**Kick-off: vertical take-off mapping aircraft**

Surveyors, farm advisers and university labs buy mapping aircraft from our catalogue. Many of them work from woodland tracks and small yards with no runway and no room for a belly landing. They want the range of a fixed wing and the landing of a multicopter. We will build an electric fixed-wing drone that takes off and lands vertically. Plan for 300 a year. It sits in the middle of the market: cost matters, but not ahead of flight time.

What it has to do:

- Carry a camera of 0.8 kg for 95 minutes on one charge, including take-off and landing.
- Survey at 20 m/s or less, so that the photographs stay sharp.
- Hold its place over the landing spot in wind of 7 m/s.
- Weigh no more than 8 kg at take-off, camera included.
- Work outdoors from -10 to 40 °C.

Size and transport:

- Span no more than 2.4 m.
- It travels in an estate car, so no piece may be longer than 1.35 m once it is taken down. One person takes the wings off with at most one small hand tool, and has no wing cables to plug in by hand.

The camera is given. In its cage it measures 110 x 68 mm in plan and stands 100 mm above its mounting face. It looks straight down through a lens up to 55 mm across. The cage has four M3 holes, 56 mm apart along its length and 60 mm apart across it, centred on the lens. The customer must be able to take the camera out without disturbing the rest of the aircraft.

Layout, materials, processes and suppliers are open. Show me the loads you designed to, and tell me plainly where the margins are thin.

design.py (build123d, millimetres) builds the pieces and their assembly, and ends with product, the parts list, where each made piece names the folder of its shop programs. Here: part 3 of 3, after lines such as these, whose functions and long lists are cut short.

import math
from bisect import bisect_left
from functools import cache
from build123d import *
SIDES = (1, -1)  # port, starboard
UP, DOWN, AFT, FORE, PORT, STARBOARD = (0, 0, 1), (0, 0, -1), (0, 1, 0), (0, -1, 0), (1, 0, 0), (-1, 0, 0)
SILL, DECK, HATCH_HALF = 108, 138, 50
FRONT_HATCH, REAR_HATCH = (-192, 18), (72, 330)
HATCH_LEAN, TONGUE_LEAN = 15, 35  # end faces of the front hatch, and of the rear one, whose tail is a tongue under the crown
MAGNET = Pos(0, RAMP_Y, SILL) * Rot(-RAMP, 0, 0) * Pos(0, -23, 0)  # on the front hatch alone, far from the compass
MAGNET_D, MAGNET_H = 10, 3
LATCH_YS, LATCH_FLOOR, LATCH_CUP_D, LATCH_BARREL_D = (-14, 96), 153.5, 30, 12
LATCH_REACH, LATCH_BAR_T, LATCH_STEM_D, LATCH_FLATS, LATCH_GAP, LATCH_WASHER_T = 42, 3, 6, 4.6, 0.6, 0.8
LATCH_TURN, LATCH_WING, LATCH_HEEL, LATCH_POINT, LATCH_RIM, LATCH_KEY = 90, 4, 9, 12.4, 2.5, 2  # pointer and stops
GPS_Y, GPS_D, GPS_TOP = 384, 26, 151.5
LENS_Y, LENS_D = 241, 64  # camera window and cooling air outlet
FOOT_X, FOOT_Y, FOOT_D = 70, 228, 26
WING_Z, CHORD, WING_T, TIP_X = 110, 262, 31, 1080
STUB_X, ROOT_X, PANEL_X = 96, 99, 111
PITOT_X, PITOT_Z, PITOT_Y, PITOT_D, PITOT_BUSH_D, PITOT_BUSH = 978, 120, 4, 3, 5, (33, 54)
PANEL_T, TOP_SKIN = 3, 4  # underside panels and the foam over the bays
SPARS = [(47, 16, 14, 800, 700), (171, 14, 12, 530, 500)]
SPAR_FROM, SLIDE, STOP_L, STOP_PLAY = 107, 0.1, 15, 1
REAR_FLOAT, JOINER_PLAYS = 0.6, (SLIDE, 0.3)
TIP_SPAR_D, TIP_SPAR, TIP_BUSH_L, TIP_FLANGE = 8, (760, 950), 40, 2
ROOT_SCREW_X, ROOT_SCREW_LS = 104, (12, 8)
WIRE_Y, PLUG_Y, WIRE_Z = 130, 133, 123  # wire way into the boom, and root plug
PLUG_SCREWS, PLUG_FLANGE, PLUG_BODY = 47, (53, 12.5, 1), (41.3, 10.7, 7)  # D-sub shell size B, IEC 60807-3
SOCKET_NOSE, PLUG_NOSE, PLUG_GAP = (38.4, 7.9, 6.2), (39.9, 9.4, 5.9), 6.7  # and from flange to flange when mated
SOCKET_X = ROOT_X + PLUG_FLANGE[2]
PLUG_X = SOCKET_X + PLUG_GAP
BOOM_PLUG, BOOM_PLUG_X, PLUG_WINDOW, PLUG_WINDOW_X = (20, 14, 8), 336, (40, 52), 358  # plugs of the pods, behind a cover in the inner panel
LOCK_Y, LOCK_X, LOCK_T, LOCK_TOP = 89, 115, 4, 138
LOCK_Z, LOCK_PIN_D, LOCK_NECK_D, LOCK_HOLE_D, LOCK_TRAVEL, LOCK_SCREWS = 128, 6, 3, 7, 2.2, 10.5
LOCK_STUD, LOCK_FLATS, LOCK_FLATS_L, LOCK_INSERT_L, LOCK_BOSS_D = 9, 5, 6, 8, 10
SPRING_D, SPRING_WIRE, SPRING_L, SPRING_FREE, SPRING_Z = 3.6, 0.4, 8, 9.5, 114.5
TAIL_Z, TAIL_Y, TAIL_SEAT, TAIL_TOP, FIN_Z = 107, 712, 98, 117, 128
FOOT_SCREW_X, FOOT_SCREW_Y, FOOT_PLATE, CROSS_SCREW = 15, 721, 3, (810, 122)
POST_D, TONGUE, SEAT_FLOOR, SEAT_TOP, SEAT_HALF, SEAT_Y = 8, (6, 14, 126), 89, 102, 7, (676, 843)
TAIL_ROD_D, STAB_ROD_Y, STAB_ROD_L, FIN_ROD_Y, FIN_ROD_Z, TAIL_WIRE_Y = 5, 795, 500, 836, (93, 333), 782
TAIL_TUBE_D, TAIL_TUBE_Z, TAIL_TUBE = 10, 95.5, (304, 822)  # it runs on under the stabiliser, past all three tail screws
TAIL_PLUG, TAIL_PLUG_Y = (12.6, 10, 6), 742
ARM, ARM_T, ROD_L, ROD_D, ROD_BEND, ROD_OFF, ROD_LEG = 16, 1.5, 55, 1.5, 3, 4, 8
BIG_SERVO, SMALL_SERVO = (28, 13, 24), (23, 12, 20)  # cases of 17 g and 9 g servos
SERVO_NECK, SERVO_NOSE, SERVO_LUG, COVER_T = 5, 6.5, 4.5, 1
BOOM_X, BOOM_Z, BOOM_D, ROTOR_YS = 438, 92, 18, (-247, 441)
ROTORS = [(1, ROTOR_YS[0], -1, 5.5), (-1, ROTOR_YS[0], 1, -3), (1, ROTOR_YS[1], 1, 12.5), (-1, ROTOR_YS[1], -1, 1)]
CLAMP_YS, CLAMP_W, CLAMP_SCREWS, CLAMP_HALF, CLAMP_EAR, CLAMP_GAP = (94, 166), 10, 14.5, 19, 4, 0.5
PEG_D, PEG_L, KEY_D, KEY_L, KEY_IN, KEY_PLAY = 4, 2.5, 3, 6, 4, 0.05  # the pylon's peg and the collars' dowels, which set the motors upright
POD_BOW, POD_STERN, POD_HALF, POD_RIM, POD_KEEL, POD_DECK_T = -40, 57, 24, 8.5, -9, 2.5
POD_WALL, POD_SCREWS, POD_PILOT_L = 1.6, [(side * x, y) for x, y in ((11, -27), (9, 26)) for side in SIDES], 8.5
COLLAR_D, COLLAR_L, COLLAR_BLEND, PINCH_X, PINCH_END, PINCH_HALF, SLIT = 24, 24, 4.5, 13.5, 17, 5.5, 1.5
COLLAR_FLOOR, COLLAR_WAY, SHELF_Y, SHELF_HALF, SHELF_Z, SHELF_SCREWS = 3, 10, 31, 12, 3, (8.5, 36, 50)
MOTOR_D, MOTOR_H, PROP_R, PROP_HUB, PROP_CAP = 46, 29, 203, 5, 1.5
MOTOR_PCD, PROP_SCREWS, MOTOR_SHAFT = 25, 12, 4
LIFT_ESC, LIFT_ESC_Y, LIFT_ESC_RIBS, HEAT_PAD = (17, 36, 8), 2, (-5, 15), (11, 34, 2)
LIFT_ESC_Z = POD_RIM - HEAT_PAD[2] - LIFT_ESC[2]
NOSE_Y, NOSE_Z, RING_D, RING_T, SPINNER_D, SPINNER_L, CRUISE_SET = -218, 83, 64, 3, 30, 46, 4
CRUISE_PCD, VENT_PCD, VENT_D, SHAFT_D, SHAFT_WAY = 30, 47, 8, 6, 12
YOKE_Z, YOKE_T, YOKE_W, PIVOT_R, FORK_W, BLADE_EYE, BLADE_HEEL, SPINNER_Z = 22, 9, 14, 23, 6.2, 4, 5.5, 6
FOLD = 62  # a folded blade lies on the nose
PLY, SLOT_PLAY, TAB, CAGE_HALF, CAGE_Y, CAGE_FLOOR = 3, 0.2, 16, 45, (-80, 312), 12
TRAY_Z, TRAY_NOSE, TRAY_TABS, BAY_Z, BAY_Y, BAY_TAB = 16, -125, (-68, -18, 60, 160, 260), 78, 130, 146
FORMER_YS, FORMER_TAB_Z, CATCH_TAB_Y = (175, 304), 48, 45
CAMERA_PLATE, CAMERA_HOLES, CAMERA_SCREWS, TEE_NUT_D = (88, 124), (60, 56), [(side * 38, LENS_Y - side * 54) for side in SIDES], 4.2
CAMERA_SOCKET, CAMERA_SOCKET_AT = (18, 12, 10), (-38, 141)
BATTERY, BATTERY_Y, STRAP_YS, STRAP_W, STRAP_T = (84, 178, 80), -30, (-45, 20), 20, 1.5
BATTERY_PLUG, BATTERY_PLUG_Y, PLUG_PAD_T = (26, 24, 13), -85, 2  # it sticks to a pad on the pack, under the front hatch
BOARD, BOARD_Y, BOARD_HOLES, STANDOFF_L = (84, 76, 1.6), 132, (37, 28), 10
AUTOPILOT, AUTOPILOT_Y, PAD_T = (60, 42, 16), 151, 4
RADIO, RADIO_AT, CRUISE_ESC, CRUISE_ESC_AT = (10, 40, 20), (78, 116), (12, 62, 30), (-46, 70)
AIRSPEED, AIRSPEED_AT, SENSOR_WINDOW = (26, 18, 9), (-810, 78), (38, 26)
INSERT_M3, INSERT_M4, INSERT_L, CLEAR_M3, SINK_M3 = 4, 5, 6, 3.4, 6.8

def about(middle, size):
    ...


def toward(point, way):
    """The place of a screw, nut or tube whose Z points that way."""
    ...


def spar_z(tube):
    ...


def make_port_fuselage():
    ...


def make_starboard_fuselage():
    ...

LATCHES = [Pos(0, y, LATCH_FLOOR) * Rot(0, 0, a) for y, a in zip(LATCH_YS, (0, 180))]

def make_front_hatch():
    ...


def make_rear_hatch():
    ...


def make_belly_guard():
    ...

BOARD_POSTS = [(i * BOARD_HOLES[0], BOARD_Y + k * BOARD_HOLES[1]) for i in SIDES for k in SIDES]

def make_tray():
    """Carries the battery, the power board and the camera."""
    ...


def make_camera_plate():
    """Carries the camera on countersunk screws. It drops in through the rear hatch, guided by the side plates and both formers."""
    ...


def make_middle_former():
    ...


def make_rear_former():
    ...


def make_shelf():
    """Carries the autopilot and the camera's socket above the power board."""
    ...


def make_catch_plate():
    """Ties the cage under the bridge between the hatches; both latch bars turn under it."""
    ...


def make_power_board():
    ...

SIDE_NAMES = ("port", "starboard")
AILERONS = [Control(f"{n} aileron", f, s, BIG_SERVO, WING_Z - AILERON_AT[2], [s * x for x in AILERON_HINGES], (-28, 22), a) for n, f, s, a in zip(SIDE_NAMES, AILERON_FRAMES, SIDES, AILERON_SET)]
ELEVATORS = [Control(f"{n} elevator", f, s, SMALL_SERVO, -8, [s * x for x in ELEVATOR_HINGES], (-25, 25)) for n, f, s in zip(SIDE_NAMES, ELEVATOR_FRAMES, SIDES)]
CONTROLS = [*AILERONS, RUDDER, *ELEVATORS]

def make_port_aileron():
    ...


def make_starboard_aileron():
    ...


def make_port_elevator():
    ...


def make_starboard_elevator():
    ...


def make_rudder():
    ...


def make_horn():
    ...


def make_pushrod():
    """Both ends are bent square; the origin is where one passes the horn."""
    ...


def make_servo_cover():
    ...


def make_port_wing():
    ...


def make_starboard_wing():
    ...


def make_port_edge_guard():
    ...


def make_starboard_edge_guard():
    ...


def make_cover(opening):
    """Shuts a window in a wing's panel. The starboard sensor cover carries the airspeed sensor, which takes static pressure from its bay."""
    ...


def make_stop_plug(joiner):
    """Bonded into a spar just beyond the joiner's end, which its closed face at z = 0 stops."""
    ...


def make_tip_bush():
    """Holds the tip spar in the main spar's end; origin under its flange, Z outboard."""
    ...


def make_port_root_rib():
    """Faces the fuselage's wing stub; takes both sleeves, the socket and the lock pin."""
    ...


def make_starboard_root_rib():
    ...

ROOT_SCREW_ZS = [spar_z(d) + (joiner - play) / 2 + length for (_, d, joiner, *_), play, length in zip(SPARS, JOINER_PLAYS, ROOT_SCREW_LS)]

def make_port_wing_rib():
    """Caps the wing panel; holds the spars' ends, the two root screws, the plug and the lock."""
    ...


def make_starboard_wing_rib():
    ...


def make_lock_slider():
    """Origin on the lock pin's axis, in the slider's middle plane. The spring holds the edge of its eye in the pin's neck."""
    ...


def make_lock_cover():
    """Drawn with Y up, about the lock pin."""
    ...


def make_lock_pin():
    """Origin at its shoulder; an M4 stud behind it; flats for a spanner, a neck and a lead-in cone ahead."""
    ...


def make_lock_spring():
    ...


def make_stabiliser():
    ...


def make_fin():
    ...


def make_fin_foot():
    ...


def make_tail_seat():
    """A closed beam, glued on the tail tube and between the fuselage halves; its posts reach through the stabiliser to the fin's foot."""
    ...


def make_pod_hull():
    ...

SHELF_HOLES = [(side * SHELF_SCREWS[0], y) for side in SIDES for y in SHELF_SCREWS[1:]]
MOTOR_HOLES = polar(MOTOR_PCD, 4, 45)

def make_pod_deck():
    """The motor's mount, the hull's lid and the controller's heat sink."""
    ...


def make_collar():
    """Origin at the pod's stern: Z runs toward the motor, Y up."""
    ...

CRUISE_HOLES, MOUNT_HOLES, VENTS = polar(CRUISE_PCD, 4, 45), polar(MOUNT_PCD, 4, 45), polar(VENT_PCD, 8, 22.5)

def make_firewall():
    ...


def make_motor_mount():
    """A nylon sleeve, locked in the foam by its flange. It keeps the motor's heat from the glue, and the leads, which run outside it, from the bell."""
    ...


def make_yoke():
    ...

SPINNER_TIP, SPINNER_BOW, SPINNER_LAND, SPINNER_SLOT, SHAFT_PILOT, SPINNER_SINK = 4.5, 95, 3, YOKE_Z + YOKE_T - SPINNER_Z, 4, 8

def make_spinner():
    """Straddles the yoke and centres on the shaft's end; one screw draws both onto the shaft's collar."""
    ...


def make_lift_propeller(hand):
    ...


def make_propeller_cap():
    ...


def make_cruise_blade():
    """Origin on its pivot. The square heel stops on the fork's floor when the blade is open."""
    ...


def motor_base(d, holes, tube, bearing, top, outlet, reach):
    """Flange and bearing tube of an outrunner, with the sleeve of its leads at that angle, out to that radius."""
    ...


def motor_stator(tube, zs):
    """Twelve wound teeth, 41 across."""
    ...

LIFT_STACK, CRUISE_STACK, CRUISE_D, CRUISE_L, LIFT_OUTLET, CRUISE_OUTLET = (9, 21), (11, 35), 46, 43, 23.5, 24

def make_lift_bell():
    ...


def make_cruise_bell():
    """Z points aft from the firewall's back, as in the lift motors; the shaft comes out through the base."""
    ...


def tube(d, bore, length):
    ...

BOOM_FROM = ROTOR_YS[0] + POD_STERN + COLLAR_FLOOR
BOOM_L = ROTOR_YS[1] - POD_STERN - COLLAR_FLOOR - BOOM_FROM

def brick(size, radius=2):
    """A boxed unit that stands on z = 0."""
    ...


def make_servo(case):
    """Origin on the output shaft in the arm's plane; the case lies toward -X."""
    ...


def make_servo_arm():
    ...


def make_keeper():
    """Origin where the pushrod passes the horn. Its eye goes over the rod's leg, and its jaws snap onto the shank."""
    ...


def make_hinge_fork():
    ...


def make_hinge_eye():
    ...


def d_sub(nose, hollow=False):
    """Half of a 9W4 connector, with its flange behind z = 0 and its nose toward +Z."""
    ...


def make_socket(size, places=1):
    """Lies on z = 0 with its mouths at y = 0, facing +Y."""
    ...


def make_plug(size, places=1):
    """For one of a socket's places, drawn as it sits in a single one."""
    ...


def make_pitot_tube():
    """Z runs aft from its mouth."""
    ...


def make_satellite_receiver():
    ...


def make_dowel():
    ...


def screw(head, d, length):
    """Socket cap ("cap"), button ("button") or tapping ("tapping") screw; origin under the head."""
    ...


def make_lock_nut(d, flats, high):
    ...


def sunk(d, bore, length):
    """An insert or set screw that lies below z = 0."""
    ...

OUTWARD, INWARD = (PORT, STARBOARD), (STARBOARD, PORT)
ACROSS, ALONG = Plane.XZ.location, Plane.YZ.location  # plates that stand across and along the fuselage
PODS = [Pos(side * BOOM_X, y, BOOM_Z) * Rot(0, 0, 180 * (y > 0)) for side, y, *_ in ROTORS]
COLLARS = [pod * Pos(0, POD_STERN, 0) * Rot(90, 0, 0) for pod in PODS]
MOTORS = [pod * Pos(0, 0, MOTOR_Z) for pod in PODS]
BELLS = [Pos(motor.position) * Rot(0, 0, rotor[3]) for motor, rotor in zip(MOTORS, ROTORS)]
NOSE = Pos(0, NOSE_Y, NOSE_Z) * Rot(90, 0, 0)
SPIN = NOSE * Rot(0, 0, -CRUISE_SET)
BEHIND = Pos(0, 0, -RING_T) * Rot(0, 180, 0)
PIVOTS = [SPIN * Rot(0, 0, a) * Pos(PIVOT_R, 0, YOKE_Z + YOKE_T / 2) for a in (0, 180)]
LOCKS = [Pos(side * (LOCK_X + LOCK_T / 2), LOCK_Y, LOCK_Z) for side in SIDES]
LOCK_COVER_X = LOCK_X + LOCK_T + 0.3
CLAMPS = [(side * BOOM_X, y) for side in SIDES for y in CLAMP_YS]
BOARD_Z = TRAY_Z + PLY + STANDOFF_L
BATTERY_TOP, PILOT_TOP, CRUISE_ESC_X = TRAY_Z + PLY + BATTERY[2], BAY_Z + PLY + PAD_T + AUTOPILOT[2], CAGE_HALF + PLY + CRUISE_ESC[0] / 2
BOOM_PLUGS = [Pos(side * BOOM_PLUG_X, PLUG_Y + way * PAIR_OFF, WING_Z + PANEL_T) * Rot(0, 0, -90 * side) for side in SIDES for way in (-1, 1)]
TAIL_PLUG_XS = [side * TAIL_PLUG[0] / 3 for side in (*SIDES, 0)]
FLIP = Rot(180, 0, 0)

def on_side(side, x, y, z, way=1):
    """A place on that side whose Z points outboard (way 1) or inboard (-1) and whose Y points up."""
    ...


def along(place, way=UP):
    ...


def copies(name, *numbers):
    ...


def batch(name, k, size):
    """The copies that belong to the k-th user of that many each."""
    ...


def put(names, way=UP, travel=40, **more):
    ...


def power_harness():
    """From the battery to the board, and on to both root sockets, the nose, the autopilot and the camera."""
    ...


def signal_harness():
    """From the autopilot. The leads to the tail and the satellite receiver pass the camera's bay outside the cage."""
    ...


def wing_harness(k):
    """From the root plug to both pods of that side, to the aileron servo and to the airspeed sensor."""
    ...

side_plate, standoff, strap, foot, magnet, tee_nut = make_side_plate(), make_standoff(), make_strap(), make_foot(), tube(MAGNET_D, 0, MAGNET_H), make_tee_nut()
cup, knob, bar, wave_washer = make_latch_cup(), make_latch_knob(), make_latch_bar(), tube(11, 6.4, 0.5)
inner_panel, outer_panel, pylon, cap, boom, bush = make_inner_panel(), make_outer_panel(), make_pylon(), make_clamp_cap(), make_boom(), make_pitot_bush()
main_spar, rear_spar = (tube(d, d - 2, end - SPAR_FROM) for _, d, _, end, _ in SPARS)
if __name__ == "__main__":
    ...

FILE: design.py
    main_sleeve, rear_sleeve = (tube(d, d - 2, 2 * ROOT_X) for _, d, *_ in SPARS)
    main_joiner, rear_joiner = (tube(d - play, d - 2, length) for (_, _, d, _, length), play in zip(SPARS, JOINER_PLAYS))
    main_stop, rear_stop = (make_stop_plug(joiner) for _, _, joiner, *_ in SPARS)
    tip_spar, tip_bush, plug_cover = tube(TIP_SPAR_D, TIP_SPAR_D - 2, TIP_SPAR[1] - TIP_SPAR[0]), make_tip_bush(), make_cover(PLUG_WINDOW)
    boom_socket, boom_plug, tail_plug, dowel, heat_pad = make_socket(BOOM_PLUG), make_plug(BOOM_PLUG), make_plug(TAIL_PLUG, 3), make_dowel(), brick(HEAT_PAD, 1)
    slider, lock_cover, lock_pin, spring, sensor_cover = make_lock_slider(), make_lock_cover(), make_lock_pin(), make_lock_spring(), make_cover(SENSOR_WINDOW)
    socket, plug = d_sub(SOCKET_NOSE), d_sub(PLUG_NOSE, hollow=True)
    horn, pushrod, servo_cover, keeper = make_horn(), make_pushrod(), make_servo_cover(), make_keeper()
    big_servo, small_servo, servo_arm, fork, eye = make_servo(BIG_SERVO), make_servo(SMALL_SERVO), make_servo_arm(), make_hinge_fork(), make_hinge_eye()
    hull, deck, collar, lift_esc = make_pod_hull(), make_pod_deck(), make_collar(), brick(LIFT_ESC)
    lift_base, lift_stator, lift_bell, lift_bearing = motor_base(MOTOR_D - 4, MOTOR_HOLES, 13, 9, 22, 270, LIFT_OUTLET), motor_stator(13, LIFT_STACK), make_lift_bell(), tube(9, MOTOR_SHAFT + 0.05, 4)
    cruise_bearing, cruise_blade, propeller_cap = tube(13, SHAFT_D + 0.05, 5), make_cruise_blade(), make_propeller_cap()
    propellers = {hand: make_lift_propeller(hand) for hand in SIDES}
    m3x6, m3x8, m3x10, m3x12 = (screw("button", 3, length) for length in (6, 8, 10, 12))
    cap_m3x10, cap_m3x14, cap_m3x16, cap_m3x20 = (screw("cap", 3, length) for length in (10, 14, 16, 20))
    front_root_screw, rear_root_screw = (screw("button", 4, length) for length in ROOT_SCREW_LS)
    small_tapper, long_tapper, big_tapper = screw("tapping", 2.2, 6.5), screw("tapping", 2.2, 9.5), screw("tapping", 2.9, 9.5)
    insert_m3, insert_m4, lock_insert, nut_m3 = sunk(INSERT_M3, 3, INSERT_L), sunk(INSERT_M4, 4, INSERT_L), sunk(INSERT_M4, 4, LOCK_INSERT_L), make_lock_nut(3, 5.5, 4)
    (main_y, main_z), (rear_y, rear_z) = ((y, spar_z(d)) for y, d, *_ in SPARS)
    root_screws = [(side * ROOT_SCREW_X, spar[0], z) for side in SIDES for spar, z in zip(SPARS, ROOT_SCREW_ZS)]
    bar_z = DECK - LATCH_FLOOR

    assembly = Compound(children=[
        make_port_fuselage(),  # Port fuselage half-1
        make_starboard_fuselage(),  # Starboard fuselage half-1
        make_belly_guard(),  # Belly guard-1
        *[Pos(s * FOOT_X, FOOT_Y, 0) * Rot(0, 0, 90 - 90 * s) * foot for s in SIDES],  # Foot
        make_front_hatch(),  # Front hatch-1
        make_rear_hatch(),  # Rear hatch-1
        *[MAGNET * Pos(0, 0, -low) * magnet for low in (MAGNET_H, 0)],  # Magnet
        *[latch * cup for latch in LATCHES],  # Latch cup
        *[latch * knob for latch in LATCHES],  # Latch knob
        *[latch * Pos(0, 0, bar_z) * wave_washer for latch in LATCHES],  # Wave washer
        *[latch * Pos(0, 0, bar_z) * bar for latch in LATCHES],  # Latch bar
        *[latch * Pos(0, 0, bar_z - LATCH_BAR_T) * FLIP * tube(8, 2.7, LATCH_WASHER_T) for latch in LATCHES],  # Latch washer
        *[latch * Pos(0, 0, bar_z - LATCH_BAR_T - LATCH_WASHER_T) * FLIP * small_tapper for latch in LATCHES],  # Latch screw
        *[Pos(x, 0, 0) * ALONG * side_plate for x in (CAGE_HALF, -CAGE_HALF - PLY)],  # Side plate
        Pos(0, 0, TRAY_Z) * make_tray(),  # Tray-1
        *[Pos(x, y, TRAY_Z) * tee_nut for x, y in CAMERA_SCREWS],  # Tee nut
        Pos(0, 0, TRAY_Z + PLY) * make_camera_plate(),  # Camera plate-1
        *[Pos(x, y, TRAY_Z + 2 * PLY) * m3x6 for x, y in CAMERA_SCREWS],  # Camera plate screw
        Pos(CAMERA_SOCKET_AT[0] - CAMERA_SOCKET[2] / 2, CAMERA_SOCKET_AT[1], BAY_Z + PLY + CAMERA_SOCKET[1]) * Rot(0, 0, 90) * Rot(90, 0, 0) * make_socket(CAMERA_SOCKET),  # Camera socket-1
        Pos(0, FORMER_YS[0] + PLY, 0) * ACROSS * make_middle_former(),  # Middle former-1
        Pos(0, FORMER_YS[1] + PLY, 0) * ACROSS * make_rear_former(),  # Rear former-1
        Pos(0, 0, BAY_Z) * make_shelf(),  # Shelf-1
        Pos(0, CATCH_TAB_Y, DECK) * make_catch_plate(),  # Catch plate-1
        toward((-ROOT_X, main_y, main_z), PORT) * main_sleeve,  # Main sleeve-1
        toward((-ROOT_X, rear_y, rear_z), PORT) * rear_sleeve,  # Rear sleeve-1
        toward((-SPARS[0][4] / 2, main_y, main_z), PORT) * main_joiner,  # Main joiner-1
        toward((-SPARS[1][4] / 2, rear_y, rear_z), PORT) * rear_joiner,  # Rear joiner-1
        toward((0, TAIL_TUBE[0], TAIL_TUBE_Z), AFT) * tube(TAIL_TUBE_D, TAIL_TUBE_D - 2, TAIL_TUBE[1] - TAIL_TUBE[0]),  # Tail tube-1
        Pos(0, BATTERY_Y, TRAY_Z + PLY) * brick(BATTERY, 4),  # Battery-1
        *[Pos(0, y, 0) * strap for y in STRAP_YS],  # Battery strap
        Pos(0, BATTERY_PLUG_Y, BATTERY_TOP) * brick((BATTERY_PLUG[0] + 4, 2 * BATTERY_PLUG[1] + 4, PLUG_PAD_T)),  # Plug pad-1
        Pos(0, BATTERY_PLUG_Y, BATTERY_TOP + PLUG_PAD_T) * Rot(0, 0, 180) * make_plug(BATTERY_PLUG),  # Battery plug-1
        Pos(0, BATTERY_PLUG_Y, BATTERY_TOP + PLUG_PAD_T) * Rot(0, 0, 180) * make_socket(BATTERY_PLUG),  # Battery socket-1
        Pos(0, BOARD_Y, BOARD_Z) * make_power_board(),  # Power board-1
        *[Pos(x, y, TRAY_Z + PLY) * standoff for x, y in BOARD_POSTS],  # Standoff
        *[Pos(x, y, TRAY_Z) * FLIP * m3x8 for x, y in BOARD_POSTS],  # Standoff screw
        *[Pos(x, y, BOARD_Z + BOARD[2]) * m3x6 for x, y in BOARD_POSTS],  # Board screw
        Pos(0, AUTOPILOT_Y, BAY_Z + PLY) * brick((AUTOPILOT[0] - 8, AUTOPILOT[1] - 8, PAD_T)),  # Damping pad-1
        Pos(0, AUTOPILOT_Y, BAY_Z + PLY + PAD_T) * brick(AUTOPILOT, 4),  # Autopilot-1
        Pos(CAGE_HALF - RADIO[0] / 2, RADIO_AT[0], RADIO_AT[1] - RADIO[2] / 2) * brick(RADIO),  # Radio receiver-1
        Pos(RADIO[0] / 2 - CAGE_HALF, RADIO_AT[0], RADIO_AT[1] - RADIO[2] / 2) * brick(RADIO),  # Telemetry radio-1
        Pos(0, GPS_Y, 0) * make_satellite_receiver(),  # Satellite receiver-1
        Pos(CRUISE_ESC_X, CRUISE_ESC_AT[0], CRUISE_ESC_AT[1] - CRUISE_ESC[2] / 2) * brick(CRUISE_ESC),  # Cruise controller-1
        NOSE * make_motor_mount(),  # Motor mount-1
        NOSE * make_firewall(),  # Firewall-1
        *[NOSE * Pos(x, y) * big_tapper for x, y in MOUNT_HOLES],  # Mount screw
        *[NOSE * Pos(x, y) * m3x8 for x, y in CRUISE_HOLES],  # Firewall screw
        NOSE * BEHIND * motor_base(CRUISE_D - 5, CRUISE_HOLES, 17, 13, 37, 180, CRUISE_OUTLET),  # Cruise motor base-1
        NOSE * BEHIND * motor_stator(17, CRUISE_STACK),  # Cruise stator-1
        *[NOSE * BEHIND * Pos(0, 0, z) * cruise_bearing for z in (0, 32)],  # Cruise motor bearing
        SPIN * BEHIND * make_cruise_bell(),  # Cruise rotor-1
        SPIN * Pos(0, 0, YOKE_Z) * make_yoke(),  # Yoke-1
        SPIN * Pos(0, SHAFT_D / 2 - 0.5 + 4, YOKE_Z + YOKE_T / 2) * Rot(-90, 0, 0) * sunk(3, 0, 4),  # Yoke set screw-1
        SPIN * Pos(0, 0, SPINNER_Z) * make_spinner(),  # Spinner-1
        SPIN * Pos(0, 0, SPINNER_Z + SPINNER_L - SPINNER_SINK) * cap_m3x16,  # Spinner screw-1
        *[pivot * cruise_blade for pivot in PIVOTS],  # Cruise propeller blade
        *[pivot * Pos(0, YOKE_W / 2, 0) * Rot(-90, 0, 0) * cap_m3x20 for pivot in PIVOTS],  # Blade bolt
        *[pivot * Pos(0, -YOKE_W / 2, 0) * Rot(90, 0, 0) * nut_m3 for pivot in PIVOTS],  # Blade nut
        make_port_root_rib(),  # Port root rib-1
        make_starboard_root_rib(),  # Starboard root rib-1
        *[on_side(s, SOCKET_X, PLUG_Y, WIRE_Z) * socket for s in SIDES],  # Root socket
        *[on_side(s, SOCKET_X, y, WIRE_Z) * small_tapper for s in SIDES for y in about(PLUG_Y, PLUG_SCREWS)],  # Socket screw
        *[on_side(s, ROOT_X, LOCK_Y, LOCK_Z) * lock_pin for s in SIDES],  # Lock pin
        *[on_side(s, ROOT_X, LOCK_Y, LOCK_Z) * lock_insert for s in SIDES],  # Lock insert
        make_port_wing(),  # Port wing-1
        make_starboard_wing(),  # Starboard wing-1
        make_port_edge_guard(),  # Port edge guard-1
        make_starboard_edge_guard(),  # Starboard edge guard-1
        make_port_wing_rib(),  # Port wing rib-1

        make_starboard_wing_rib(),  # Starboard wing rib-1
        *[Pos(0, 0, WING_Z + PANEL_T / 2) * Rot(0, 90 - 90 * s, 0) * inner_panel for s in SIDES],  # Inner panel
        *[Pos(0, 0, WING_Z + PANEL_T / 2) * Rot(0, 90 - 90 * s, 0) * outer_panel for s in SIDES],  # Outer panel
        *[on_side(s, SPAR_FROM, main_y, main_z) * main_spar for s in SIDES],  # Main spar
        *[on_side(s, SPAR_FROM, rear_y, rear_z) * rear_spar for s in SIDES],  # Rear spar
        *[on_side(s, SPARS[0][4] / 2 + STOP_PLAY, main_y, main_z) * main_stop for s in SIDES],  # Main stop plug
        *[on_side(s, SPARS[1][4] / 2 + STOP_PLAY, rear_y, rear_z) * rear_stop for s in SIDES],  # Rear stop plug
        *[on_side(s, SPARS[0][3], main_y, main_z) * tip_bush for s in SIDES],  # Tip bush
        *[on_side(s, TIP_SPAR[0], main_y, main_z) * tip_spar for s in SIDES],  # Tip spar
        *[Pos(x, y, z - 0.6) * insert_m4 for x, y, z in root_screws],  # Root insert
        *[Pos(place) * front_root_screw for place in root_screws[0::2]],  # Front root screw
        *[Pos(place) * rear_root_screw for place in root_screws[1::2]],  # Rear root screw
        *[on_side(s, PLUG_X, PLUG_Y, WIRE_Z, -1) * plug for s in SIDES],  # Root plug
        *[on_side(s, PLUG_X, y, WIRE_Z, -1) * small_tapper for s in SIDES for y in about(PLUG_Y, PLUG_SCREWS)],  # Plug screw
        *[lock * slider for lock in LOCKS],  # Lock slider
        *[lock * Pos(0, 0, SPRING_Z - LOCK_Z) * spring for lock in LOCKS],  # Lock spring
        *[on_side(s, LOCK_COVER_X, LOCK_Y, LOCK_Z) * lock_cover for s in SIDES],  # Lock cover
        *[on_side(s, LOCK_COVER_X + 1.5, y, LOCK_Z) * small_tapper for s in SIDES for y in about(LOCK_Y, 2 * LOCK_SCREWS)],  # Lock screw
        *[toward((s * PITOT_X, PITOT_BUSH[0], PITOT_Z), AFT) * bush for s in SIDES],  # Pitot bush
        toward((-PITOT_X, PITOT_Y, PITOT_Z), AFT) * make_pitot_tube(),  # Pitot tube-1
        *[Pos(-s * AIRSPEED_AT[0], AIRSPEED_AT[1], WING_Z - COVER_T) * sensor_cover for s in SIDES],  # Sensor cover
        Pos(*AIRSPEED_AT, WING_Z) * brick(AIRSPEED),  # Airspeed sensor-1
        *[place * boom_socket for place in BOOM_PLUGS],  # Pod socket
        *[place * boom_plug for place in BOOM_PLUGS],  # Pod plug
        *[Pos(s * PLUG_WINDOW_X, PLUG_Y, WING_Z - COVER_T) * plug_cover for s in SIDES],  # Plug cover
        *[Pos(s * BOOM_X, 0, 0) * pylon for s in SIDES],  # Pylon
        *[Pos(x + s * CLAMP_SCREWS, y, BOOM_Z + CLAMP_GAP) * FLIP * insert_m3 for x, y in CLAMPS for s in SIDES],  # Pylon insert
        *[Pos(s * BOOM_X, BOOM_FROM, BOOM_Z) * boom for s in SIDES],  # Boom
        *[Pos(x, y, BOOM_Z) * Rot(90, 0, 0) * cap for x, y in CLAMPS],  # Clamp cap
        *[Pos(x + s * CLAMP_SCREWS, y, BOOM_Z - CLAMP_GAP - CLAMP_EAR) * FLIP * cap_m3x10 for x, y in CLAMPS for s in SIDES],  # Clamp screw
        *[place * collar for place in COLLARS],  # Collar
        *[place * Pos(0, -COLLAR_D / 2, -COLLAR_FLOOR - KEY_IN) * Rot(-90, 0, 0) * dowel for place in COLLARS],  # Collar dowel
        *[place * Pos(PINCH_X, POD_RIM, -(COLLAR_L + COLLAR_FLOOR) / 2) * Rot(-90, 0, 0) * cap_m3x14 for place in COLLARS],  # Pinch screw
        *[pod * Pos(0, 0, POD_RIM) * deck for pod in PODS],  # Pod deck
        *[motor * Pos(x, y) * m3x8 for motor in MOTORS for x, y in SHELF_HOLES],  # Deck screw
        *[pod * hull for pod in PODS],  # Pod hull
        *[motor * Pos(x, y) * long_tapper for motor in MOTORS for x, y in POD_SCREWS],  # Hull screw
        *[pod * Pos(0, LIFT_ESC_Y, LIFT_ESC_Z) * lift_esc for pod in PODS],  # Lift controller
        *[pod * Pos(0, LIFT_ESC_Y, POD_RIM - HEAT_PAD[2]) * heat_pad for pod in PODS],  # Thermal pad
        *[motor * lift_base for motor in MOTORS],  # Lift motor base
        *[motor * lift_stator for motor in MOTORS],  # Lift stator
        *[motor * Pos(0, 0, z) * lift_bearing for motor in MOTORS for z in (1, 18)],  # Lift motor bearing
        *[bell * lift_bell for bell in BELLS],  # Lift rotor
        *[pod * Pos(x, y, POD_RIM) * FLIP * m3x8 for pod in PODS for x, y in MOTOR_HOLES],  # Motor screw
        *[bell * Pos(0, 0, MOTOR_H) * propellers[-1] for bell, rotor in zip(BELLS, ROTORS) if rotor[2] < 0],  # Clockwise propeller
        *[bell * Pos(0, 0, MOTOR_H) * propellers[1] for bell, rotor in zip(BELLS, ROTORS) if rotor[2] > 0],  # Anticlockwise propeller
        *[bell * Pos(0, 0, MOTOR_H + PROP_HUB) * propeller_cap for bell in BELLS],  # Propeller cap
        *[bell * Pos(s * PROP_SCREWS / 2, 0, MOTOR_H + PROP_HUB + PROP_CAP) * m3x12 for bell in BELLS for s in SIDES],  # Propeller screw
        make_tail_seat(),  # Tail seat-1
        Pos(0, TAIL_PLUG_Y, SEAT_TOP) * make_socket(TAIL_PLUG, 3),  # Tail socket-1
        *[Pos(x, TAIL_PLUG_Y, SEAT_TOP) * tail_plug for x in TAIL_PLUG_XS],  # Tail plug
        make_stabiliser(),  # Stabiliser-1
        toward((-STAB_ROD_L / 2, STAB_ROD_Y, TAIL_Z), PORT) * tube(TAIL_ROD_D, 3, STAB_ROD_L),  # Stabiliser spar-1
        make_fin(),  # Fin-1
        Pos(0, FIN_ROD_Y, FIN_ROD_Z[0]) * tube(TAIL_ROD_D, 3, FIN_ROD_Z[1] - FIN_ROD_Z[0]),  # Fin spar-1
        make_fin_foot(),  # Fin foot-1
        *[Pos(s * FOOT_SCREW_X, FOOT_SCREW_Y, TAIL_TOP) * insert_m3 for s in SIDES],  # Tail insert
        toward((TONGUE[0] / 2, *CROSS_SCREW), PORT) * insert_m3,  # Tail insert-3
        *[Pos(s * FOOT_SCREW_X, FOOT_SCREW_Y, TAIL_TOP + FOOT_PLATE) * m3x10 for s in SIDES],  # Tail screw
        toward((TONGUE[0] / 2 + 4, *CROSS_SCREW), PORT) * m3x10,  # Tail screw-3
        make_port_aileron(),  # Port aileron-1
        AILERONS[1].surface * AILERONS[1].frame.inverse() * make_starboard_aileron(),  # Starboard aileron-1
        make_rudder(),  # Rudder-1
        make_port_elevator(),  # Port elevator-1
        make_starboard_elevator(),  # Starboard elevator-1
        *[c.frame * Pos(x, 0, 0) * fork for c in CONTROLS for x in c.hinges],  # Hinge fork
        *[c.surface * Pos(x, 0, 0) * eye for c in CONTROLS for x in c.hinges],  # Hinge eye
        *[c.surface * horn for c in CONTROLS],  # Horn
        *[c.servo * big_servo for c in CONTROLS if c.case == BIG_SERVO],  # Servo
        *[c.arm * servo_arm for c in CONTROLS if c.case == BIG_SERVO],  # Servo arm
        *[c.servo * small_servo for c in ELEVATORS],  # Elevator servo
        *[c.arm * servo_arm for c in ELEVATORS],  # Elevator servo arm
        *[c.cover * servo_cover for c in CONTROLS],  # Servo cover
        *[c.rod * pushrod for c in CONTROLS],  # Pushrod
        *[place * keeper for c in CONTROLS for place in c.keepers],  # Keeper
    ])

    def made(material, finish, name):
        return name, {"folder": name.lower().replace(" ", "_"), "material": material, "finish": finish}

    def bought(name, grams, finish="black plastic", material="ABS", **more):
        return {"bought": name, "grams": grams, "finish": finish, "material": material, **more}

    def carbon(d, length, worked=""):
        return bought(f"carbon fibre tube {d} x {d - 2} x {length}{worked}", round(math.pi * (d - 1) * length * 0.0015, 1), material="carbon fibre")

    def tapped(holes, top, bottom, d=3, pitch=0.5, male=False):
        return [{"male": male, "d": d, "pitch": pitch, "from": [x, y, top], "to": [x, y, bottom]} for x, y in holes]

    WHITE, GREY, BLACK = "#d9d9de plastic", "#85858c plastic", "black plastic"
    LIFT_MOTOR, CRUISE_MOTOR = "brushless outrunner motor 4112, 380 rpm/V, 24 V 750 W, sensorless", "brushless outrunner motor 4124, 340 rpm/V, 24 V 1000 W, with a Hall index sensor"
    SERVO_17, SERVO_9 = "servo 17 g, metal gears, potentiometer, 6 V 0.35 N m", "servo 9 g, metal gears, potentiometer, 6 V 0.22 N m"
    HINGE, ROOT_CONNECTOR = "pinned nylon hinge point 2.5 mm", "D-sub 9W4 {}, four 40 A and five signal contacts"
    BATTERY_CONNECTOR = "anti-spark connector QS8-S, 110 A, 300 A peak"
    POD_CONNECTOR, TAIL_CONNECTOR = "keyed connector, two 40 A and two signal contacts", "keyed servo connector, three plugs of three 3 A contacts"
    shaft_end = -RING_T - YOKE_Z - YOKE_T - SHAFT_PILOT
    pieces = dict([
        # The wings' film skin, and the tape over the open channels under wing and tail, are left out
        *(made("foam", WHITE, n) for n in ("Port fuselage half", "Starboard fuselage half", "Front hatch", "Rear hatch", "Port wing", "Starboard wing", "Port aileron", "Starboard aileron",
                                           "Stabiliser", "Port elevator", "Starboard elevator", "Fin", "Rudder", "Inner panel", "Outer panel")),
        *(made("plywood", "plywood", n) for n in ("Side plate", "Tray", "Camera plate", "Middle former", "Rear former", "Shelf", "Catch plate")),
        *(made("PA12", GREY, n) for n in ("Port root rib", "Starboard root rib", "Port wing rib", "Starboard wing rib", "Lock slider", "Lock cover", "Tail seat", "Fin foot", "Latch knob", "Latch bar", "Pitot bush",
                                          "Main stop plug", "Rear stop plug", "Tip bush", "Motor mount")),
        *(made("foam", BLACK, n) for n in ("Port edge guard", "Starboard edge guard")),
        made("PA12", WHITE, "Latch cup"), made("PVC", "#9a9a9a plastic", "Belly guard"), *(made("PVC", WHITE, n) for n in ("Servo cover", "Sensor cover", "Plug cover")), made("rubber EPDM", "black rubber", "Foot"),
        *(made("PA6-GF30", BLACK, n) for n in ("Pylon", "Pod hull", "Horn")),
        *(made("aluminium 6061-T6", "black anodised", n) for n in ("Firewall", "Yoke", "Pod deck", "Clamp cap")),
        made("aluminium 6061-T6", "grey anodised", "Collar"), made("aluminium 6061-T6", "aluminium", "Spinner"),
        made("stainless steel 303", "stainless steel", "Lock pin"), made("stainless spring steel 301", "stainless steel", "Pushrod"), made("stainless steel 304", "stainless steel", "Lock spring"),
        made("FR4", "green", "Power board")])
    pieces |= {
        **{f"{name} {part}": entry for name, (_, d, joiner, end, length), play in zip(("Main", "Rear"), SPARS, JOINER_PLAYS) for part, entry in (
            ("spar", carbon(d, end - SPAR_FROM)), ("sleeve", carbon(d, 2 * ROOT_X)), ("joiner", carbon(joiner, length, f", ground {play} under")))},
        "Boom": carbon(BOOM_D, BOOM_L, ", with a wire slot, a peg hole and two notches"),
        "Tail tube": carbon(TAIL_TUBE_D, TAIL_TUBE[1] - TAIL_TUBE[0]), "Tip spar": carbon(TIP_SPAR_D, TIP_SPAR[1] - TIP_SPAR[0]),
        "Stabiliser spar": carbon(TAIL_ROD_D, STAB_ROD_L), "Fin spar": carbon(TAIL_ROD_D, FIN_ROD_Z[1] - FIN_ROD_Z[0]),
        "Battery": bought("lithium polymer battery 6S 22.8 V 25 Ah, with 8 AWG leads and balance lead", 2500, "#2b3d66 plastic"),
        "Plug pad": bought("self-adhesive hook-and-loop pad 30 x 52", 1, material="fabric"),
        "Battery plug": bought(BATTERY_CONNECTOR, 14, material="PA6"), "Battery socket": bought(BATTERY_CONNECTOR, 14, material="PA6"),
        "Pod plug": bought(POD_CONNECTOR, 4, "#f0c419 plastic", "PA6"), "Pod socket": bought(POD_CONNECTOR, 4, "#f0c419 plastic", "PA6"),
        "Tail plug": bought(TAIL_CONNECTOR, 0.3, material="PA6"), "Tail socket": bought(TAIL_CONNECTOR, 1, material="PA6"),
        "Camera socket": bought("keyed socket, six 5 A contacts: supply, shutter and hot shoe", 2, material="PA6"),
        "Thermal pad": bought("thermal gap pad 11 x 34 x 2.5, 3 W/m K, squeezed to 2", 2, "grey rubber", "silicone"),
        "Battery strap": bought("hook-and-loop strap 20 x 400 with a non-slip rubber face", 6, material="fabric", flexible=True),
        "Autopilot": bought("autopilot with gyroscopes, accelerometers and barometer, 5 V 2.5 W", 45),
        "Damping pad": bought("self-adhesive damping foam pad", 2, material="foam"),
        "Radio receiver": bought("radio control receiver 2.4 GHz, 5 V", 12), "Telemetry radio": bought("telemetry radio 915 MHz, 5 V", 18),
        "Satellite receiver": bought("GNSS receiver with compass, 5 V", 15, "white plastic"),
        "Airspeed sensor": bought("differential pressure airspeed sensor, CAN, 6 V", 5), "Pitot tube": bought("pitot tube 3 x 60 with a barbed hose end", 3, "aluminium", "aluminium 6061-T6"),
        "Cruise controller": bought("brushless speed controller 60 A, 6S, with brake and propeller parking", 55, "#a02020 plastic"), "Lift controller": bought("brushless speed controller 40 A, 6S, CAN", 24, "#a02020 plastic"),
        "Lift motor base": bought(LIFT_MOTOR, 22, "black paint", "aluminium 6061-T6", threads=tapped(MOTOR_HOLES, 0, 6)),
        "Lift stator": bought(LIFT_MOTOR, 80, "copper", "copper"), "Lift motor bearing": bought(LIFT_MOTOR, 1, "steel", "bearing steel 100Cr6"),
        "Lift rotor": bought(LIFT_MOTOR, 50, "black paint", "steel C45", threads=tapped([(s * PROP_SCREWS / 2, 0) for s in SIDES], MOTOR_H, 23.5)),
        "Cruise motor base": bought(CRUISE_MOTOR, 32, "black paint", "aluminium 6061-T6", threads=tapped(CRUISE_HOLES, 0, 6)),
        "Cruise stator": bought(CRUISE_MOTOR, 150, "copper", "copper"), "Cruise motor bearing": bought(CRUISE_MOTOR, 3, "steel", "bearing steel 100Cr6"),
        "Cruise rotor": bought(CRUISE_MOTOR, 100, "black paint", "steel C45", threads=tapped([(0, 0)], shaft_end, shaft_end + 10)),
        "Clockwise propeller": bought("carbon propeller 16 x 5.5 in, clockwise", 25, material="carbon fibre"),
        "Anticlockwise propeller": bought("carbon propeller 16 x 5.5 in, anticlockwise", 25, material="carbon fibre"),
        "Propeller cap": bought("propeller cover plate, two holes at 12 mm", 1, "black paint", "aluminium 6061-T6"),
        "Cruise propeller blade": bought("folding propeller blade 16 x 12 in, 6 mm root", 16, material="PA6-GF30"),
        "Servo": bought(SERVO_17, 16), "Servo arm": bought(SERVO_17, 1, "white plastic", "PA6"), "Elevator servo": bought(SERVO_9, 8), "Elevator servo arm": bought(SERVO_9, 1, "white plastic", "PA6"),
        "Hinge fork": bought(HINGE, 0.2, "white plastic", "PA6"), "Hinge eye": bought(HINGE, 0.2, "white plastic", "PA6"), "Keeper": bought("nylon snap keeper for a 1.5 mm pushrod", 0.2, "white plastic", "PA6"),
        "Root socket": bought(ROOT_CONNECTOR.format("socket"), 15, "zinc steel", "steel DC01"), "Root plug": bought(ROOT_CONNECTOR.format("plug"), 15, "zinc steel", "steel DC01"),
        "Wave washer": bought("light wave spring washer 6.4 x 11 x 0.15, free height 1.3, 10 N at 0.5", 0.1, "stainless steel", "stainless spring steel 301", flexible=True),
        "Standoff": bought("aluminium hexagon standoff M3 x 10", 0.5, "black anodised", "aluminium 6061-T6", threads=tapped([(0, 0)], 0, STANDOFF_L)),
        "Tee nut": bought("pronged tee nut M3", 0.6, "zinc steel", "steel DC01", threads=tapped([(0, 0)], -0.8, PLY)),
        "Latch washer": bought("large washer 2.7 x 8 x 0.8, DIN 9021", 0.3, "stainless steel", "stainless steel 304"),
        "Magnet": {"bought": "MAGNET 10x3"}, "Yoke set screw": {"bought": "ISO4026 M3x4"},
        **{f"{end} root screw": bought(f"nylon button head screw M4 x {length}", 0.2, material="PA6", threads=tapped([(0, 0)], 0, -length, 4, 0.7, True)) for end, length in zip(("Front", "Rear"), ROOT_SCREW_LS)},
        "Blade nut": {"bought": "ISO10511 M3"}, "Collar dowel": {"bought": "ISO2338 3x6"},
        "Root insert": {"bought": "INSERT M4x6"}, "Lock insert": {"bought": "INSERT M4x8"}, "Pylon insert": {"bought": "INSERT M3x6"}, "Tail insert": {"bought": "INSERT M3x6"},
        # Screws that go into metal, and the lock pins, get medium thread lock, but for the camera plate's. Clamp screws take 0.3 N m, pinch screws 1 N m, root screws are finger tight.
        **{name: {"bought": size, "finish": "blackened steel"} for size, names in {
            "ISO7380 M3x6": ["Board screw", "Camera plate screw"], "ISO7380 M3x8": ["Standoff screw", "Firewall screw", "Deck screw", "Motor screw"], "ISO7380 M3x10": ["Tail screw"], "ISO7380 M3x12": ["Propeller screw"],
            "ISO4762 M3x10": ["Clamp screw"], "ISO4762 M3x14": ["Pinch screw"], "ISO4762 M3x16": ["Spinner screw"], "ISO4762 M3x20": ["Blade bolt"],
            "TAPPING 2.2x6.5": ["Latch screw", "Lock screw", "Socket screw", "Plug screw"], "TAPPING 2.2x9.5": ["Hull screw"], "TAPPING 2.9x9.5": ["Mount screw"]}.items() for name in names}}

    bodies, joints, stops, loops, drives, springs, limbs, followers, order = {"frame": ["Port fuselage half-1"]}, [], [], [], [], [], [], [], []
    halves = ["Port fuselage half-1", "Starboard fuselage half-1"]
    cross_plates = ["Tray-1", "Middle former-1", "Rear former-1", "Shelf-1", "Catch plate-1"]
    glued = [(half, other) for half in halves for other in ("Belly guard-1", "Motor mount-1", "Tail seat-1", "Tail tube-1", "Satellite receiver-1", "Magnet-1", "Main sleeve-1", "Rear sleeve-1")]
    glued += [halves, *zip(halves, copies("Side plate", 1, 2)), *((f"Side plate-{n}", other) for n in (1, 2) for other in [*cross_plates, "Main sleeve-1", "Rear sleeve-1"]),
              ("Rear former-1", "Tail tube-1"), ("Tail tube-1", "Tail seat-1"), ("Foot-1", "Belly guard-1"), ("Foot-2", "Belly guard-1"), ("Cruise controller-1", "Side plate-1"),
              ("Damping pad-1", "Shelf-1"), ("Autopilot-1", "Damping pad-1"), ("Camera socket-1", "Shelf-1"), ("Radio receiver-1", "Side plate-1"), ("Telemetry radio-1", "Side plate-2"),
              ("Middle former-1", "Shelf-1"), ("Tail socket-1", "Tail seat-1"), ("Magnet-2", "Front hatch-1"), ("Plug pad-1", "Battery-1"), ("Battery socket-1", "Plug pad-1"),
              ("Stabiliser spar-1", "Stabiliser-1"), ("Fin spar-1", "Fin-1"), ("Fin spar-1", "Fin foot-1"), ("Fin-1", "Fin foot-1"),
              ("Pitot tube-1", "Pitot bush-2"), ("Airspeed sensor-1", "Sensor cover-2"), *((f"Sensor cover-{n}", f"Outer panel-{n}") for n in (1, 2))]
    joins = [[strap_copy, other, "tie"] for strap_copy in copies("Battery strap", 1, 2) for other in ("Battery-1", "Tray-1")]
    joins += [[f"Tail insert-{n}", "Tail seat-1", "press"] for n in (1, 2, 3)] + [[nut, "Tray-1", "press"] for nut in copies("Tee nut", 1, 2)]

    def hinge(name, on, at, axis, **more):
        joints.append({"name": name, "type": "hinge", "on": on, "moves": name, "at": tuple(at), "axis": axis, **more})

    # Control surfaces
    fitting, first = {}, 1
    panels = ["Port wing-1", "Starboard wing-1", "Fin-1", "Stabiliser-1", "Stabiliser-1"]
    cases, arms = copies("Servo", 1, 2, 3) + copies("Elevator servo", 1, 2), copies("Servo arm", 1, 2, 3) + copies("Elevator servo arm", 1, 2)
    for k, (c, panel, case, arm) in enumerate(zip(CONTROLS, panels, cases, arms)):
        surface, numbers, n = c.name.capitalize() + "-1", range(first, first + len(c.hinges)), k + 1
        first += len(c.hinges)
        forks, eyes, keepers, axis, out = copies("Hinge fork", *numbers), copies("Hinge eye", *numbers), batch("Keeper", k, 2), c.way(1, 0, 0), c.way(0, 0, -1)
        bodies |= {c.name: [surface, f"Horn-{n}", *eyes], f"{c.name} servo": [arm], f"{c.name} pushrod": [f"Pushrod-{n}", *keepers]}
        glued += [(case, panel), (f"Servo cover-{n}", case), (f"Servo cover-{n}", f"Outer panel-{n}" if c in AILERONS else panel), (f"Horn-{n}", surface), *((f, panel) for f in forks), *((e, surface) for e in eyes)]
        joins += [[kept, f"Pushrod-{n}", "snap"] for kept in keepers]
        hinge(f"{c.name} servo", "frame", c.servo.position, axis, range=c.throw)
        hinge(f"{c.name} pushrod", f"{c.name} servo", (c.rod * Pos(0, -ROD_L, 0)).position, axis)
        hinge(c.name, "frame", c.frame.position, axis)
        loops.append({"between": [f"{c.name} pushrod", c.name], "at": tuple(c.rod.position), "axis": axis})
        big = c.case == BIG_SERVO
        drives.append({"joint": f"{c.name} servo", "by": [case, arm], "rated": 0.25 if big else 0.15, "peak": 0.35 if big else 0.22, "speed": 430 if big else 550})
        fitting[c.name] = [*(put([f, e], c.way(0, 1, 0), 30) for f, e in zip(forks, eyes)), put(surface, along(c.surface, AFT), 30), put(f"Horn-{n}", along(c.surface, DOWN), 15),
                           put([case, arm], out, 30), put(f"Servo cover-{n}", out, 30), put(f"Pushrod-{n}", c.way(c.hand, 0, 0), 12), put(keepers, c.way(-c.hand, 0, 0), 10)]

    # Cruise drive
    cruise_motor = ["Cruise motor base-1", "Cruise stator-1", *copies("Cruise motor bearing", 1, 2), "Cruise rotor-1"]
    bodies["cruise propeller"] = ["Cruise rotor-1", "Yoke-1", "Yoke set screw-1", "Spinner-1", "Spinner screw-1", *copies("Blade bolt", 1, 2), *copies("Blade nut", 1, 2)]
    hinge("cruise propeller", "frame", NOSE.position, FORE)
    drives.append({"joint": "cruise propeller", "by": ["Cruise stator-1", "Cruise rotor-1"], "rated": 0.9, "peak": 1.4, "speed": 42000})
    blade_steps = []
    for n, pivot in enumerate(PIVOTS, 1):
        bodies[f"blade {n} fold"] = [f"Cruise propeller blade-{n}"]
        hinge(f"blade {n} fold", "cruise propeller", pivot.position, along(pivot, AFT), range=[0, FOLD], holds_by="load")
        stops.append({"joint": f"blade {n} fold", "at": 0, "between": [f"Cruise propeller blade-{n}", "Yoke-1"]})
        blade_steps += [put(f"Cruise propeller blade-{n}", along(pivot, PORT), 20), put(f"Blade bolt-{n}", along(pivot, AFT), 25), put(f"Blade nut-{n}", along(pivot, FORE), 10)]

    # Fuselage
    order += [
        {"group": "tray", "steps": [put("Tray-1"), put(copies("Tee nut", 1, 2), DOWN), put(copies("Standoff", 1, 2, 3, 4)), put(copies("Standoff screw", 1, 2, 3, 4), DOWN)]},
        {"group": "cage", "steps": [put("Side plate-2"), *(put(plate, PORT, 20) for plate in ("@tray", "Middle former-1", "Rear former-1", "Shelf-1")), put("Side plate-1", PORT, 20), put("Catch plate-1"),
                                    put(["Main sleeve-1", "Rear sleeve-1"], PORT, 160), put("Cruise controller-1", PORT), put("Tail tube-1", AFT), put("Tail seat-1", AFT, 160),
                                    put(copies("Tail insert", 1, 2)), put("Tail insert-3", PORT), put("Tail socket-1")]},
        {"group": "nose", "steps": [put("Firewall-1"), put(cruise_motor, AFT, 60), put(copies("Firewall screw", 1, 2, 3, 4), FORE)]},
        put(halves[1]), put("@cage", PORT, 200), put(["Motor mount-1", "Magnet-1"], PORT, 60), put(halves[0], PORT, 120), put("Satellite receiver-1"),
        put("@nose", FORE, 60), put(copies("Mount screw", 1, 2, 3, 4), FORE),
        put("Belly guard-1", DOWN), put(copies("Foot", 1, 2), DOWN),
        {"put": ["Power board-1"], "path": [[0, 0, 4], [0, -42, 0], [0, 0, 56], [0, 22, 0], [0, 0, 90]]}, put(copies("Board screw", 1, 2, 3, 4), UP, 140),
        put(["Damping pad-1", "Camera socket-1"], UP, 90), {"put": ["Autopilot-1"], "path": [[0, 0, 2], [0, -12, 0], [0, 0, 90]]},
        *({"put": [radio], "path": [[-20 * side, 0, 0], [0, 32, 0], [0, 0, 70]]} for radio, side in zip(("Radio receiver-1", "Telemetry radio-1"), SIDES))]

    # Tail
    order += [{"group": "stabiliser", "steps": [put("Stabiliser-1"), put("Stabiliser spar-1", DOWN), *fitting["port elevator"], *fitting["starboard elevator"]]},
              {"group": "fin", "steps": [put("Fin-1"), put("Fin spar-1", STARBOARD), put("Fin foot-1", DOWN, 60), *fitting["rudder"]]},
              *(put(tail_lead, AFT, 10) for tail_lead in copies("Tail plug", 1, 2, 3)), put("@stabiliser", UP, 60), put("@fin", UP, 60), put(copies("Tail screw", 1, 2)), put("Tail screw-3", PORT), put(["Main joiner-1", "Rear joiner-1"], PORT, 480)]

    # Pods and lift rotors
    lift_propellers = ["Clockwise propeller-1", "Anticlockwise propeller-1", "Anticlockwise propeller-2", "Clockwise propeller-2"]
    rotor_names = [f"{end} {name} rotor" for end in ("front", "rear") for name in SIDE_NAMES]
    for k, (name, propeller, rotor) in enumerate(zip(rotor_names, lift_propellers, ROTORS)):
        n = k + 1
        bodies[name] = [f"Lift rotor-{n}", propeller, f"Propeller cap-{n}", *batch("Propeller screw", k, 2)]
        hinge(name, "frame", MOTORS[k].position, (0, 0, rotor[2]))
        drives.append({"joint": name, "by": [f"Lift stator-{n}", f"Lift rotor-{n}"], "rated": 0.55, "peak": 0.9, "speed": 42000})
        glued += [(f"Lift controller-{n}", other) for other in (f"Pod hull-{n}", f"Thermal pad-{n}")]
        joins += [[f"Collar-{n}", f"Boom-{k % 2 + 1}", "clamp"], [f"Collar dowel-{n}", f"Collar-{n}", "press"]]
        order += [{"group": f"hull {n}", "steps": [put(f"Pod hull-{n}"), put(f"Lift controller-{n}"), put(f"Thermal pad-{n}")]},
                  {"group": f"pod {n}", "steps": [put(f"Pod deck-{n}"), put([f"Lift motor base-{n}", f"Lift stator-{n}", *batch("Lift motor bearing", k, 2), f"Lift rotor-{n}"]),
                                                  put(batch("Motor screw", k, 4), DOWN), put(f"Collar-{n}", DOWN), put(f"Collar dowel-{n}", DOWN), put(batch("Deck screw", k, 4)), put(f"@hull {n}", DOWN), put(batch("Hull screw", k, 4))]}]

    # Wings and booms
    for k, name in enumerate(SIDE_NAMES):
        n, out, inward, side = k + 1, OUTWARD[k], INWARD[k], name.capitalize()
        wing, wing_rib, root_rib, spars = f"{side} wing-1", f"{side} wing rib-1", f"{side} root rib-1", [f"Main spar-{n}", f"Rear spar-{n}"]
        lock, caps, stop_plugs = f"{name} wing lock", batch("Clamp cap", k, 2), [f"Main stop plug-{n}", f"Rear stop plug-{n}"]
        glued += [(root_rib, other) for other in (halves[k], "Main sleeve-1", "Rear sleeve-1")] + [(spar, other) for spar in spars for other in (wing_rib, f"Pylon-{n}")]
        glued += [(wing, other) for other in (*spars, wing_rib, f"Pylon-{n}", f"Inner panel-{n}", f"Outer panel-{n}", f"{side} edge guard-1", f"Pitot bush-{n}", f"Tip spar-{n}")]
        glued += [*zip(stop_plugs, spars), (f"Tip bush-{n}", spars[0]), (f"Tip spar-{n}", f"Tip bush-{n}"), *((f"Inner panel-{n}", other) for other in (*batch("Pod socket", k, 2), f"Plug cover-{n}"))]
        joins += [[insert, wing_rib, "press"] for insert in batch("Root insert", k, 2)] + [[insert, f"Pylon-{n}", "press"] for insert in batch("Pylon insert", k, 4)] + [[f"Lock insert-{n}", root_rib, "press"]]
        joins += [[part, f"Boom-{n}", "clamp"] for part in caps]
        bodies[lock] = [f"Lock slider-{n}"]
        joints.append({"name": lock, "type": "slide", "on": "frame", "moves": lock, "at": tuple(LOCKS[k].position), "axis": DOWN, "range": [0, LOCK_TRAVEL]})
        stops += [{"joint": lock, "at": at, "between": [f"Lock slider-{n}", other]} for at, other in ((0, f"Lock pin-{n}"), (LOCK_TRAVEL, wing_rib))]
        x = LOCKS[k].position.X
        springs.append({"copy": f"Lock spring-{n}", "from": ["frame", [x, LOCK_Y, SPRING_Z]], "to": [lock, [x, LOCK_Y, SPRING_Z + SPRING_L]]})
        order += [
            {"group": f"{name} slider", "steps": [put(f"Lock slider-{n}"), put(f"Lock spring-{n}", DOWN)]},
            {"group": f"{name} wing rib", "steps": [put(wing_rib), put(batch("Root insert", k, 2)), put(f"Root plug-{n}", inward), put(batch("Plug screw", k, 2), inward),
                                                    put(f"@{name} slider", out), put(f"Lock cover-{n}", out), put(batch("Lock screw", k, 2), out)]},
            {"group": f"{name} root rib", "steps": [put(root_rib), put(f"Root socket-{n}", out), put(batch("Socket screw", k, 2), out), put(f"Lock insert-{n}", out), put(f"Lock pin-{n}", out)]},
            {"group": f"{name} spars", "steps": [put(f"Pylon-{n}"), put(batch("Pylon insert", k, 4), DOWN), put(spars, out, 360), put(stop_plugs, inward, 270), put(f"Tip bush-{n}", out, 50), put(f"Tip spar-{n}", out, 50)]},
            {"group": f"{name} inner panel", "steps": [put(f"Inner panel-{n}"), put(batch("Pod socket", k, 2))]},
            {"group": f"{name} sensor cover", "steps": [put(f"Sensor cover-{n}"), *([put("Airspeed sensor-1")] if k else [])]},
            {"group": f"{name} wing", "steps": [put(wing), put(f"@{name} spars", DOWN), put(f"@{name} wing rib", inward), put(f"@{name} inner panel", DOWN), put(f"Outer panel-{n}", DOWN), put(f"@{name} sensor cover", DOWN),
                                                put(f"{side} edge guard-1", (0.7 * out[0], -0.7, 0)), put(f"Pitot bush-{n}", FORE), *([put("Pitot tube-1", FORE)] if k else []), *fitting[f"{name} aileron"]]},
            {"group": f"{name} boom", "steps": [put(f"Boom-{n}"), put(f"@pod {n}", FORE), put(f"@pod {n + 2}", AFT), put(copies("Pinch screw", n, n + 2))]},
            # The root rib is glued to the fuselage while latched to its wing, so that pin, plug and joiners line up
            {"group": f"{name} wing with its root rib", "steps": [put(f"@{name} wing"), put(f"@{name} root rib", inward, aside={f"Lock slider-{n}": [0, 0, -2]})]},
            put(f"@{name} wing with its root rib", out, 280), put([f"Front root screw-{n}", f"Rear root screw-{n}"]),
            # The pods' plugs go up through the pylon ahead of the boom, and are pushed home through the inner panel's window
            put(f"@{name} boom", DOWN, 70), put(caps, DOWN), put(batch("Clamp screw", k, 4), DOWN),
            {"put": batch("Pod plug", k, 2), "path": [[12 * out[0], 0, 0], [0, 0, -30]]}, put(f"Plug cover-{n}", DOWN)]

    # Camera plate, battery, hatches and propellers
    order += [put("Camera plate-1", UP, 150), put(copies("Camera plate screw", 1, 2), UP, 150)]
    drop = FRONT_HATCH[1] - 1 - BATTERY_Y - BATTERY[1] / 2
    order += [{"put": ["Battery-1"], "path": [[0, drop + 21, 11], [0, -21, 25], [0, 0, 130]]}, {"put": copies("Battery strap", 1, 2), "in_place": "wound"},
              put("Plug pad-1", UP, 70), put("Battery socket-1", UP, 70), put("Battery plug-1", FORE, 20)]
    for k, (name, way) in enumerate((("front", UP), ("rear", along(Rot(TONGUE_LEAN, 0, 0))))):
        n, hatch, latch, magnets = k + 1, f"{name.capitalize()} hatch-1", f"{name} latch", [] if k else ["Magnet-2"]
        bodies |= {f"{name} hatch": [hatch, f"Latch cup-{n}", *magnets], latch: [f"Latch knob-{n}", f"Wave washer-{n}", f"Latch bar-{n}", f"Latch washer-{n}", f"Latch screw-{n}"]}
        glued.append((f"Latch cup-{n}", hatch))
        # The latch holds one end of a shut hatch, the magnet or the tongue the other, and a hand lifts it off
        joints.append({"name": f"{name} hatch", "type": "slide", "on": "frame", "moves": f"{name} hatch", "at": tuple(LATCHES[k].position), "axis": way, "range": [0, (60, 180)[k]], "comes_out": True, "holds_by": "hand", "after": {latch: LATCH_TURN}})
        hinge(latch, f"{name} hatch", LATCHES[k].position, UP, range=[0, LATCH_TURN], holds_by=[f"Wave washer-{n}", f"Latch cup-{n}"])
        stops += [{"joint": latch, "at": at, "between": [f"Latch knob-{n}", f"Latch cup-{n}"]} for at in (0, LATCH_TURN)]
        limbs.append({"name": f"{name} detent", "of": f"Latch bar-{n}", "box": [[-7, 12, -LATCH_BAR_T - 1], [7, LATCH_REACH + 1, 2]],
                      "at": tuple((LATCHES[k] * Pos(0, 12, bar_z - LATCH_BAR_T / 2)).position), "axis": along(LATCHES[k], STARBOARD), "range": [0, 3]})
        followers.append({"joint": f"{name} detent", "between": [f"{name} detent", "Catch plate-1"], "toward": -1})
        order += [{"group": f"{name} hatch", "steps": [put(hatch), put(f"Latch cup-{n}"), *(put(magnet, along(MAGNET, DOWN)) for magnet in magnets), put(f"Latch knob-{n}"),
                                                       *(put(f"{part}-{n}", DOWN) for part in ("Wave washer", "Latch bar", "Latch washer", "Latch screw"))]},
                  # The rear hatch slides in with its latch open, which is then turned shut; the front one also hooks in with its latch shut
                  put(f"@{name} hatch", way, 180, **({} if k else {"turn": {"at": [0, FRONT_HATCH[1], LATCH_FLOOR + 5], "axis": STARBOARD, "angle": 45}}))]
    order += [{"group": "folding propeller", "steps": [put("Yoke-1"), *blade_steps]}, put("@folding propeller", FORE), put("Yoke set screw-1", along(SPIN, AFT), 20), put("Spinner-1", FORE), put("Spinner screw-1", FORE),
              put(lift_propellers), put(copies("Propeller cap", 1, 2, 3, 4)), put(copies("Propeller screw", *range(1, 9)))]

    hover = {name: 720 for name in rotor_names}
    product = {
        "name": "VTOL fixed-wing mapping drone, 2160 mm span", "yearly": 300, "pieces": pieces, "bodies": bodies,
        "joins": joins + [[a, b, "glue"] for a, b in glued], "joints": joints, "stops": stops, "loops": loops, "springs": springs, "limbs": limbs, "followers": followers, "drives": drives,
        "tools": [{"on": "Camera plate-1", "at": [0, LENS_Y, TRAY_Z + 2 * PLY], "payload_kg": 0.8}], "balances": True, "order": order,
        # Motor rail, 22.8 V (26.1 full): 50 A in hover, 105 A at 1.6 times the weight or in transition, 150 A for a second or two.
        #   Battery, QS8-S (110 A, 300 A peak), 8 AWG soldered into the power board, shunt.
        #   Each lift controller (13 A in hover, 26 A in a climb, 36 A peak) has a way of its own: XT60, 14 AWG, a pair of 40 A root contacts, a 40 A plug in the wing; three phases to its motor.
        #   Nose (44 A, 59 A peak): XT90, 12 AWG to the 60 A controller, three phases to the cruise motor. The controllers brake the propellers and read their speed from the back-EMF;
        #   by the motor's index sensor the nose's controller parks and holds the blades level, clear of the ground, for hover and landing.
        # Servo rail, 6 V 5 A: converter on the power board, XT30, the autopilot's output header, and from there three cores to each servo; the tail's three plug in under the stabiliser.
        # Logic rail, 5 V 3 A: second converter, six-core lead with the current and voltage signals to the autopilot, which feeds both radios and the satellite receiver.
        # Payload rail, 22.8 V: 3 A fuse and XT30 on the board, to the camera's socket, which also has the autopilot's shutter line and the hot shoe's answer that tags each exposure.
        # The five signal contacts of each root plug: 6 V, ground, aileron pulse, and the CAN pair for the lift controllers and the airspeed sensor.
        # Stop: the disarm switch on the radio controller cuts all five motors; on the ground the battery plug is pulled.
        # Pack and motor rail have no fuse or cut-off, which would drop the aircraft: the autopilot reads volts and amperes and lands early. Both converters limit their current.
        # Not drawn are the plugs that go into the board's and the bought units' own sockets, and the braided sleeves at the booms' slots
        "cables": [*power_harness(), *signal_harness(), *wing_harness(0), *wing_harness(1)],
        "show": [{"move": hover, "seconds": 1.5, "steady": True},
                 {"move": {**{name: 1440 for name in rotor_names}, "cruise propeller": 720}, "seconds": 1.5, "steady": True},
                 {"move": {"cruise propeller": 1440, "port aileron servo": 20, "starboard aileron servo": -32, "rudder servo": 22, "port elevator servo": 22, "starboard elevator servo": 22}, "seconds": 1.2},
                 {"move": {"cruise propeller": 2160, "port aileron servo": -25, "starboard aileron servo": 8, "rudder servo": -22, "port elevator servo": -22, "starboard elevator servo": -22}, "seconds": 1.2},
                 {"move": {**{f"{c.name} servo": 0 for c in CONTROLS}, "blade 1 fold": FOLD - 5, "blade 2 fold": FOLD - 5, **{name: 2160 for name in rotor_names}}, "seconds": 1.2}],
        "spec": {"size": [2160, 1200, None], "grams": 6300, "volts": 22.8, "watts": 330, "run_hours": 1.58, "celsius": [-10, 40], "use": "outdoor"}}
